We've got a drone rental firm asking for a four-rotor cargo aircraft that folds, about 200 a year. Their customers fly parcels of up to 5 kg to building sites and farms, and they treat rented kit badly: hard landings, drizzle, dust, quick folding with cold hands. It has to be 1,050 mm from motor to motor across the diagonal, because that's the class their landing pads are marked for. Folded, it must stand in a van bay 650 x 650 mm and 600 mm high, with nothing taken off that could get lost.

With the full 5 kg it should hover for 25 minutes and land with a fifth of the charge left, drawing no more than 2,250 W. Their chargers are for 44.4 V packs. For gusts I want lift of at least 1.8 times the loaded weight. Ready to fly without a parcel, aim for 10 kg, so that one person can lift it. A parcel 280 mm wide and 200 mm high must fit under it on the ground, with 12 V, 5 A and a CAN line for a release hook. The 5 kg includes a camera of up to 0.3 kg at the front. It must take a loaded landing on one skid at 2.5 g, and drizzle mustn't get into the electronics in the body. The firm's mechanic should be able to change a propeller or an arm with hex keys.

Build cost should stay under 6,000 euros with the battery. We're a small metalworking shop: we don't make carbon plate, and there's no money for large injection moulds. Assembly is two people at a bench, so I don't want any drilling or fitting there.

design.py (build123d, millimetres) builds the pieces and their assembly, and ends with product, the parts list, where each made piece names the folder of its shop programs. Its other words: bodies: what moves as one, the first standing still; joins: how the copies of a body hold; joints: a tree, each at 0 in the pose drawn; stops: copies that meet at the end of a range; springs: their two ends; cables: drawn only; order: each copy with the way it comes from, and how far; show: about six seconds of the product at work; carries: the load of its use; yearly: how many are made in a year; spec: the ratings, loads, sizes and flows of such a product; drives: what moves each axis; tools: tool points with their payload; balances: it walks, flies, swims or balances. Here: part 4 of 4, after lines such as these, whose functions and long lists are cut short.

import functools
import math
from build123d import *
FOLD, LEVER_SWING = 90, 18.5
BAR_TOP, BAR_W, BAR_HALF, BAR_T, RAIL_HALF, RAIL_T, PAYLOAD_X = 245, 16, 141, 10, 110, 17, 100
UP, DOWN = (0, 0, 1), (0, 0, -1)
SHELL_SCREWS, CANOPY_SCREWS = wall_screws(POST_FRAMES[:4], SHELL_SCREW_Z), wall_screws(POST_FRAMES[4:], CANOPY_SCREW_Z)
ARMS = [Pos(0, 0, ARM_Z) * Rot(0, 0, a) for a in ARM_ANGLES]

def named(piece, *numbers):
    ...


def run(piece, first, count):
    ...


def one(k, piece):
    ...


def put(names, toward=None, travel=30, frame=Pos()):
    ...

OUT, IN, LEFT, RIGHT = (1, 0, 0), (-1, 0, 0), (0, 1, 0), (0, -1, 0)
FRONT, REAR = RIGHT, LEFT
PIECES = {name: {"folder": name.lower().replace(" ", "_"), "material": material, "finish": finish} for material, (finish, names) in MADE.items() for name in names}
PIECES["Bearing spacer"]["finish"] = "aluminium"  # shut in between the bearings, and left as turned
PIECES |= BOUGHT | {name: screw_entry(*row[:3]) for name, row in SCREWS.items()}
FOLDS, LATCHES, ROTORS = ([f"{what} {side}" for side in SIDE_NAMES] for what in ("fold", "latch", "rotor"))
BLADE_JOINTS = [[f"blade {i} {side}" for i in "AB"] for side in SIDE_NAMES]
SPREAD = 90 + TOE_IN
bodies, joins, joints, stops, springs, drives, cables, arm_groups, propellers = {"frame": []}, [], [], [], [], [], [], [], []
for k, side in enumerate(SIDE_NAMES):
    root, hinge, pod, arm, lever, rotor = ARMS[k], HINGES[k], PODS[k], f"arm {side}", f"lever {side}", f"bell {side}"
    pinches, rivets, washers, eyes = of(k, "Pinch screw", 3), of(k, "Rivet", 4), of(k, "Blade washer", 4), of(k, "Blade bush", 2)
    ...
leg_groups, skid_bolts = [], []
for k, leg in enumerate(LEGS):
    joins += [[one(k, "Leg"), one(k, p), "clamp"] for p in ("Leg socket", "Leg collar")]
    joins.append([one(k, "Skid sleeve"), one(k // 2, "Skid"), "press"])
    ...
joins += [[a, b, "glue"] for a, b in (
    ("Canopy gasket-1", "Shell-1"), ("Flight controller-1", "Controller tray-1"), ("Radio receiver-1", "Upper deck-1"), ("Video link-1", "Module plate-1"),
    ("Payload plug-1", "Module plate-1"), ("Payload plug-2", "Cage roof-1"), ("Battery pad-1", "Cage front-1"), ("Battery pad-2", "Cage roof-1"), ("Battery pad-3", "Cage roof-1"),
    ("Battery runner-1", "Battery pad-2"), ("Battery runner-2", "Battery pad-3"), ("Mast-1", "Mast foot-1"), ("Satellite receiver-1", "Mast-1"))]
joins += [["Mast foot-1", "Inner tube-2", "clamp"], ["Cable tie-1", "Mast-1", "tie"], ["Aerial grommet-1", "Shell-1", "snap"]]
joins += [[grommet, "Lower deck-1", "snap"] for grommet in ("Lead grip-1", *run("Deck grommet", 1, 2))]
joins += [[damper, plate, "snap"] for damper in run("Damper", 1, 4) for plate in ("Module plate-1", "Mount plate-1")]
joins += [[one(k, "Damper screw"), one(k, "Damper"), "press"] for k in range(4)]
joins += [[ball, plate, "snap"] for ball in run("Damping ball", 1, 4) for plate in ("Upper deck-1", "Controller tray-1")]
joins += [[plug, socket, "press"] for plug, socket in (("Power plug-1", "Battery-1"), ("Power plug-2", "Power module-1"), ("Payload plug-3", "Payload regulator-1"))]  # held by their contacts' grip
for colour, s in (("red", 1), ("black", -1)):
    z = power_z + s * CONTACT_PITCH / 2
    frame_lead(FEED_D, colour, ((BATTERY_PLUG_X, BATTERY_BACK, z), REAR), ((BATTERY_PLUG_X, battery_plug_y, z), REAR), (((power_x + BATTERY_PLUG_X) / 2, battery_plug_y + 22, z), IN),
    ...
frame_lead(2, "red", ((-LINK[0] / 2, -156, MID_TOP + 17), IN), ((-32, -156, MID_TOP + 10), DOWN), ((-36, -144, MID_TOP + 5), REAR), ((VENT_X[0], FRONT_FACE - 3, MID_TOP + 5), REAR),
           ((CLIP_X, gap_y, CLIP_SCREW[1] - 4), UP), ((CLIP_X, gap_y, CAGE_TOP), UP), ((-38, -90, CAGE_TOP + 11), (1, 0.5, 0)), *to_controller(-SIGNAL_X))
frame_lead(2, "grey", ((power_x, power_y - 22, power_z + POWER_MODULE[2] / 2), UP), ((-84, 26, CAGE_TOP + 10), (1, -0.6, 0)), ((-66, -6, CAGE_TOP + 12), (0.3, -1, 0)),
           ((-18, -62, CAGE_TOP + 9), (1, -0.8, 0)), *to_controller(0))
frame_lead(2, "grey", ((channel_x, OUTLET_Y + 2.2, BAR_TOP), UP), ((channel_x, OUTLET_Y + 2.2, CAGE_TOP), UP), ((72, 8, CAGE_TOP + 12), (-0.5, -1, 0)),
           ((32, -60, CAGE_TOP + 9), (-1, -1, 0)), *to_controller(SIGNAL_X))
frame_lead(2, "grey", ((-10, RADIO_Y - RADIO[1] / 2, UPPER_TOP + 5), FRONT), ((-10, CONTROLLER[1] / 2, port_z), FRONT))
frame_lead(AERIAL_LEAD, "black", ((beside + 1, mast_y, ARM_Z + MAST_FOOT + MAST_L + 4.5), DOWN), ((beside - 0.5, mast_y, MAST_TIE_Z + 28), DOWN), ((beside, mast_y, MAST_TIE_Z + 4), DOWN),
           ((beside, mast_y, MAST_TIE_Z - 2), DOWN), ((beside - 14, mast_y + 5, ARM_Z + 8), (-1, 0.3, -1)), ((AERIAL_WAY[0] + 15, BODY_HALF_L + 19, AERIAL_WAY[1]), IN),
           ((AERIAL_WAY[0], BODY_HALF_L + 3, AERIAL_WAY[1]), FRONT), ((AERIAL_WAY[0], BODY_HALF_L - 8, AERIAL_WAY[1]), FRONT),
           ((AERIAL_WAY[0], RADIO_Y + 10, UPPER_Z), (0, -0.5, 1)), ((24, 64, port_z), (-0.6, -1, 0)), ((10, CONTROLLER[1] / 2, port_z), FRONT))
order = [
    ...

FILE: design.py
    put(run("Deck post", 1, 8), UP, 40), put(run("Post screw", 1, 8), DOWN), *[put(one(k, "Shell screw"), v, 20) for k, (_, v) in enumerate(SHELL_SCREWS)], put("Canopy gasket-1", UP),
    put(run("Board pillar", 1, 4), UP, 40), put(run("Board screw", 1, 4), DOWN),
    {"group": "board", "steps": [put("Power board-1"), put(run("Arm socket", 1, 4), UP)]}, put("@board", UP, 40), put(run("Board screw", 5, 4), UP, 40),
    put(run("Root clamp", 1, 4), UP, 40), put(run("Root bolt", 1, 16), DOWN),
    *arm_groups, *[put(f"@arm {k}", OUT, 90, ARMS[k]) for k in range(4)], put(run("Root lock screw", 1, 4), UP), put(run("Root pinch screw", 1, 8), UP, 40), put(run("Arm plug", 1, 4), UP),
    {"group": "upper deck", "steps": [put("Upper deck-1"), put(run("Damping ball", 1, 4), UP), put("Radio receiver-1", UP)]}, put("@upper deck", UP), put(run("Deck bolt", 1, 24), UP),
    {"group": "avionics", "steps": [put("Controller tray-1"), put("Flight controller-1", UP)]}, put("@avionics", UP),
    *leg_groups, put(run("Skid", 1, 2), FRONT, 340), *skid_bolts, put(named("Skid sleeve", 1, 3), FRONT, 170), put(named("Skid sleeve", 2, 4), REAR, 170),
    {"group": "mount", "steps": [
        put("Mount plate-1"), put(run("Damper", 1, 4), UP), put("Payload shoe-1", DOWN), put(run("Shelf screw", 9, 2), UP)]},
    {"group": "module", "steps": [
        put("Module plate-1"), put(run("Module pillar", 1, 4), UP), put(run("Shelf screw", 5, 4), DOWN), put("@mount", DOWN), put(run("Damper screw", 1, 4), UP, 40), put(run("Lock nut", 9, 4), DOWN),
        put("Video link-1", UP, 40), put("Payload plug-1", UP, 40)]},
    {"group": "roof", "steps": [
        put("Cage roof-1"), put("Module shelf-1", UP), put(run("Shelf bolt", 1, 4), UP), put(run("Shelf nut", 1, 4), DOWN), put("Payload plug-2", UP), put(run("Battery pad", 2, 2), DOWN),
        put(run("Battery runner", 1, 2), DOWN), put("@module", DOWN), put(run("Shelf screw", 1, 4), UP)]},
    {"group": "front", "steps": [put("Cage front-1"), put("Battery pad-1", REAR), put("Lead clip-1", REAR), put("Clip screw-1", FRONT), put("Lock nut-13", REAR)]},
    {"group": "right side", "steps": [put("Cage side-1"), put("Payload regulator-1", OUT), put(run("Unit screw", 1, 2), IN)]},
    {"group": "left side", "steps": [put("Cage side-2"), put("Power module-1", IN), put(run("Unit screw", 3, 4), OUT)]},
    {"group": "cage", "steps": [
        put("Cage floor-1"), put(run("Cross bar", 1, 2), DOWN), put(run("Battery rail", 1, 2), UP), put("Payload outlet-1", DOWN), put(run("Rail screw", 1, 6), UP), put(run("Cage strut", 1, 4), UP),
        put(run("Cage screw", 1, 2), DOWN), put("Cage sill-1", DOWN), put(run("Sill bolt", 1, 2), DOWN), put("@front", FRONT), put(run("Front screw", 1, 10), FRONT),
        put("@right side", OUT, 60), put("@left side", IN, 60), put(run("Side screw", 1, 4), OUT), put(run("Side screw", 5, 4), IN), put("@roof", UP, 70), put(run("Cage screw", 3, 4), UP)]},
    put("@cage", DOWN, 150), put(run("Bar bolt", 1, 8), DOWN), put("Power plug-2", FRONT, 12), put("Payload plug-3", UP, 6),
    put("Mast-1", UP), put("Satellite receiver-1", UP), {"put": ["Cable tie-1"], "in_place": "tied"},
    put("Canopy-1", UP, 70), *[put(f"Shell screw-{5 + k}", v, 20) for k, (_, v) in enumerate(CANOPY_SCREWS)],
    *propellers, put("Battery-1", REAR, 220), put("Battery strap-1", REAR, 50), put(run("Strap screw", 1, 2), REAR), put("Power plug-1", REAR),
]

product = {
    "name": "Folding cargo quadcopter, 1050 mm",
    "yearly": 200,
    "pieces": PIECES,
    "bodies": bodies,
    "joins": joins,
    "joints": joints,
    "stops": stops,
    "springs": springs,
    "drives": drives,
    "tools": [{"on": "Cross bar-1", "at": [0, 0, BAR_TOP - RAIL_T], "payload_kg": 5}],
    "balances": True,
    "carries": [{"on": run("Cross bar", 1, 2), "newtons": 49}],
    # Rails. 44.4 V: battery (270 A peak), 250 A plug, 12 mm2 leads, power module (250 A fuse, current sensor), 250 A plug, 12 mm2 leads, power board;
    # 51 A in hover with 5 kg, 150 to 186 A at full throttle, and 235 A at most, with all four speed controllers at their limit of 58 A and the payload on.
    # Each motor: XT60 plug on the board, two 14 AWG leads inside the arm, speed controller, three phase leads with bullets. It has no brake or encoder.
    # Each lamp: two leads from its speed controller. Each speed controller: a grey PWM and CAN lead from the flight controller.
    # 5 V 3 A: a 2 A fuse, the board's regulator, flight controller, and from its sockets the radio receiver and the satellite receiver.
    # 12 V 8 A: a 5 A fuse on the board, XT30 plug, payload regulator; one pair to the video link, which feeds the camera, and one to the payload outlet.
    # Signals at the flight controller: a grey lead from the current sensor, a red one from the video link, a grey CAN lead to the payload outlet. Each has several cores.
    # Stop: the arming interlock or the radio cuts all four drives; pulling the battery plug isolates everything.
    "cables": cables,
    "order": order,
    "show": [
        {"move": {name: LEVER_SWING for name in LATCHES}, "seconds": 0.4},
        {"move": {name: FOLD for name in FOLDS}, "seconds": 1.1},
        {"move": {name: 0 for name in FOLDS}, "seconds": 1.1},
        {"move": {name: 0 for name in LATCHES}, "seconds": 0.3},
        {"move": {name: SPREAD for pair in BLADE_JOINTS for name in pair}, "seconds": 1},
        {"move": {name: 2160 for name in ROTORS}, "seconds": 3, "steady": True},
    ],
    "spec": {"grams": 10000, "volts": 44.4, "watts": 2250, "run_hours": 0.42, "size": [830, None, None]},
}
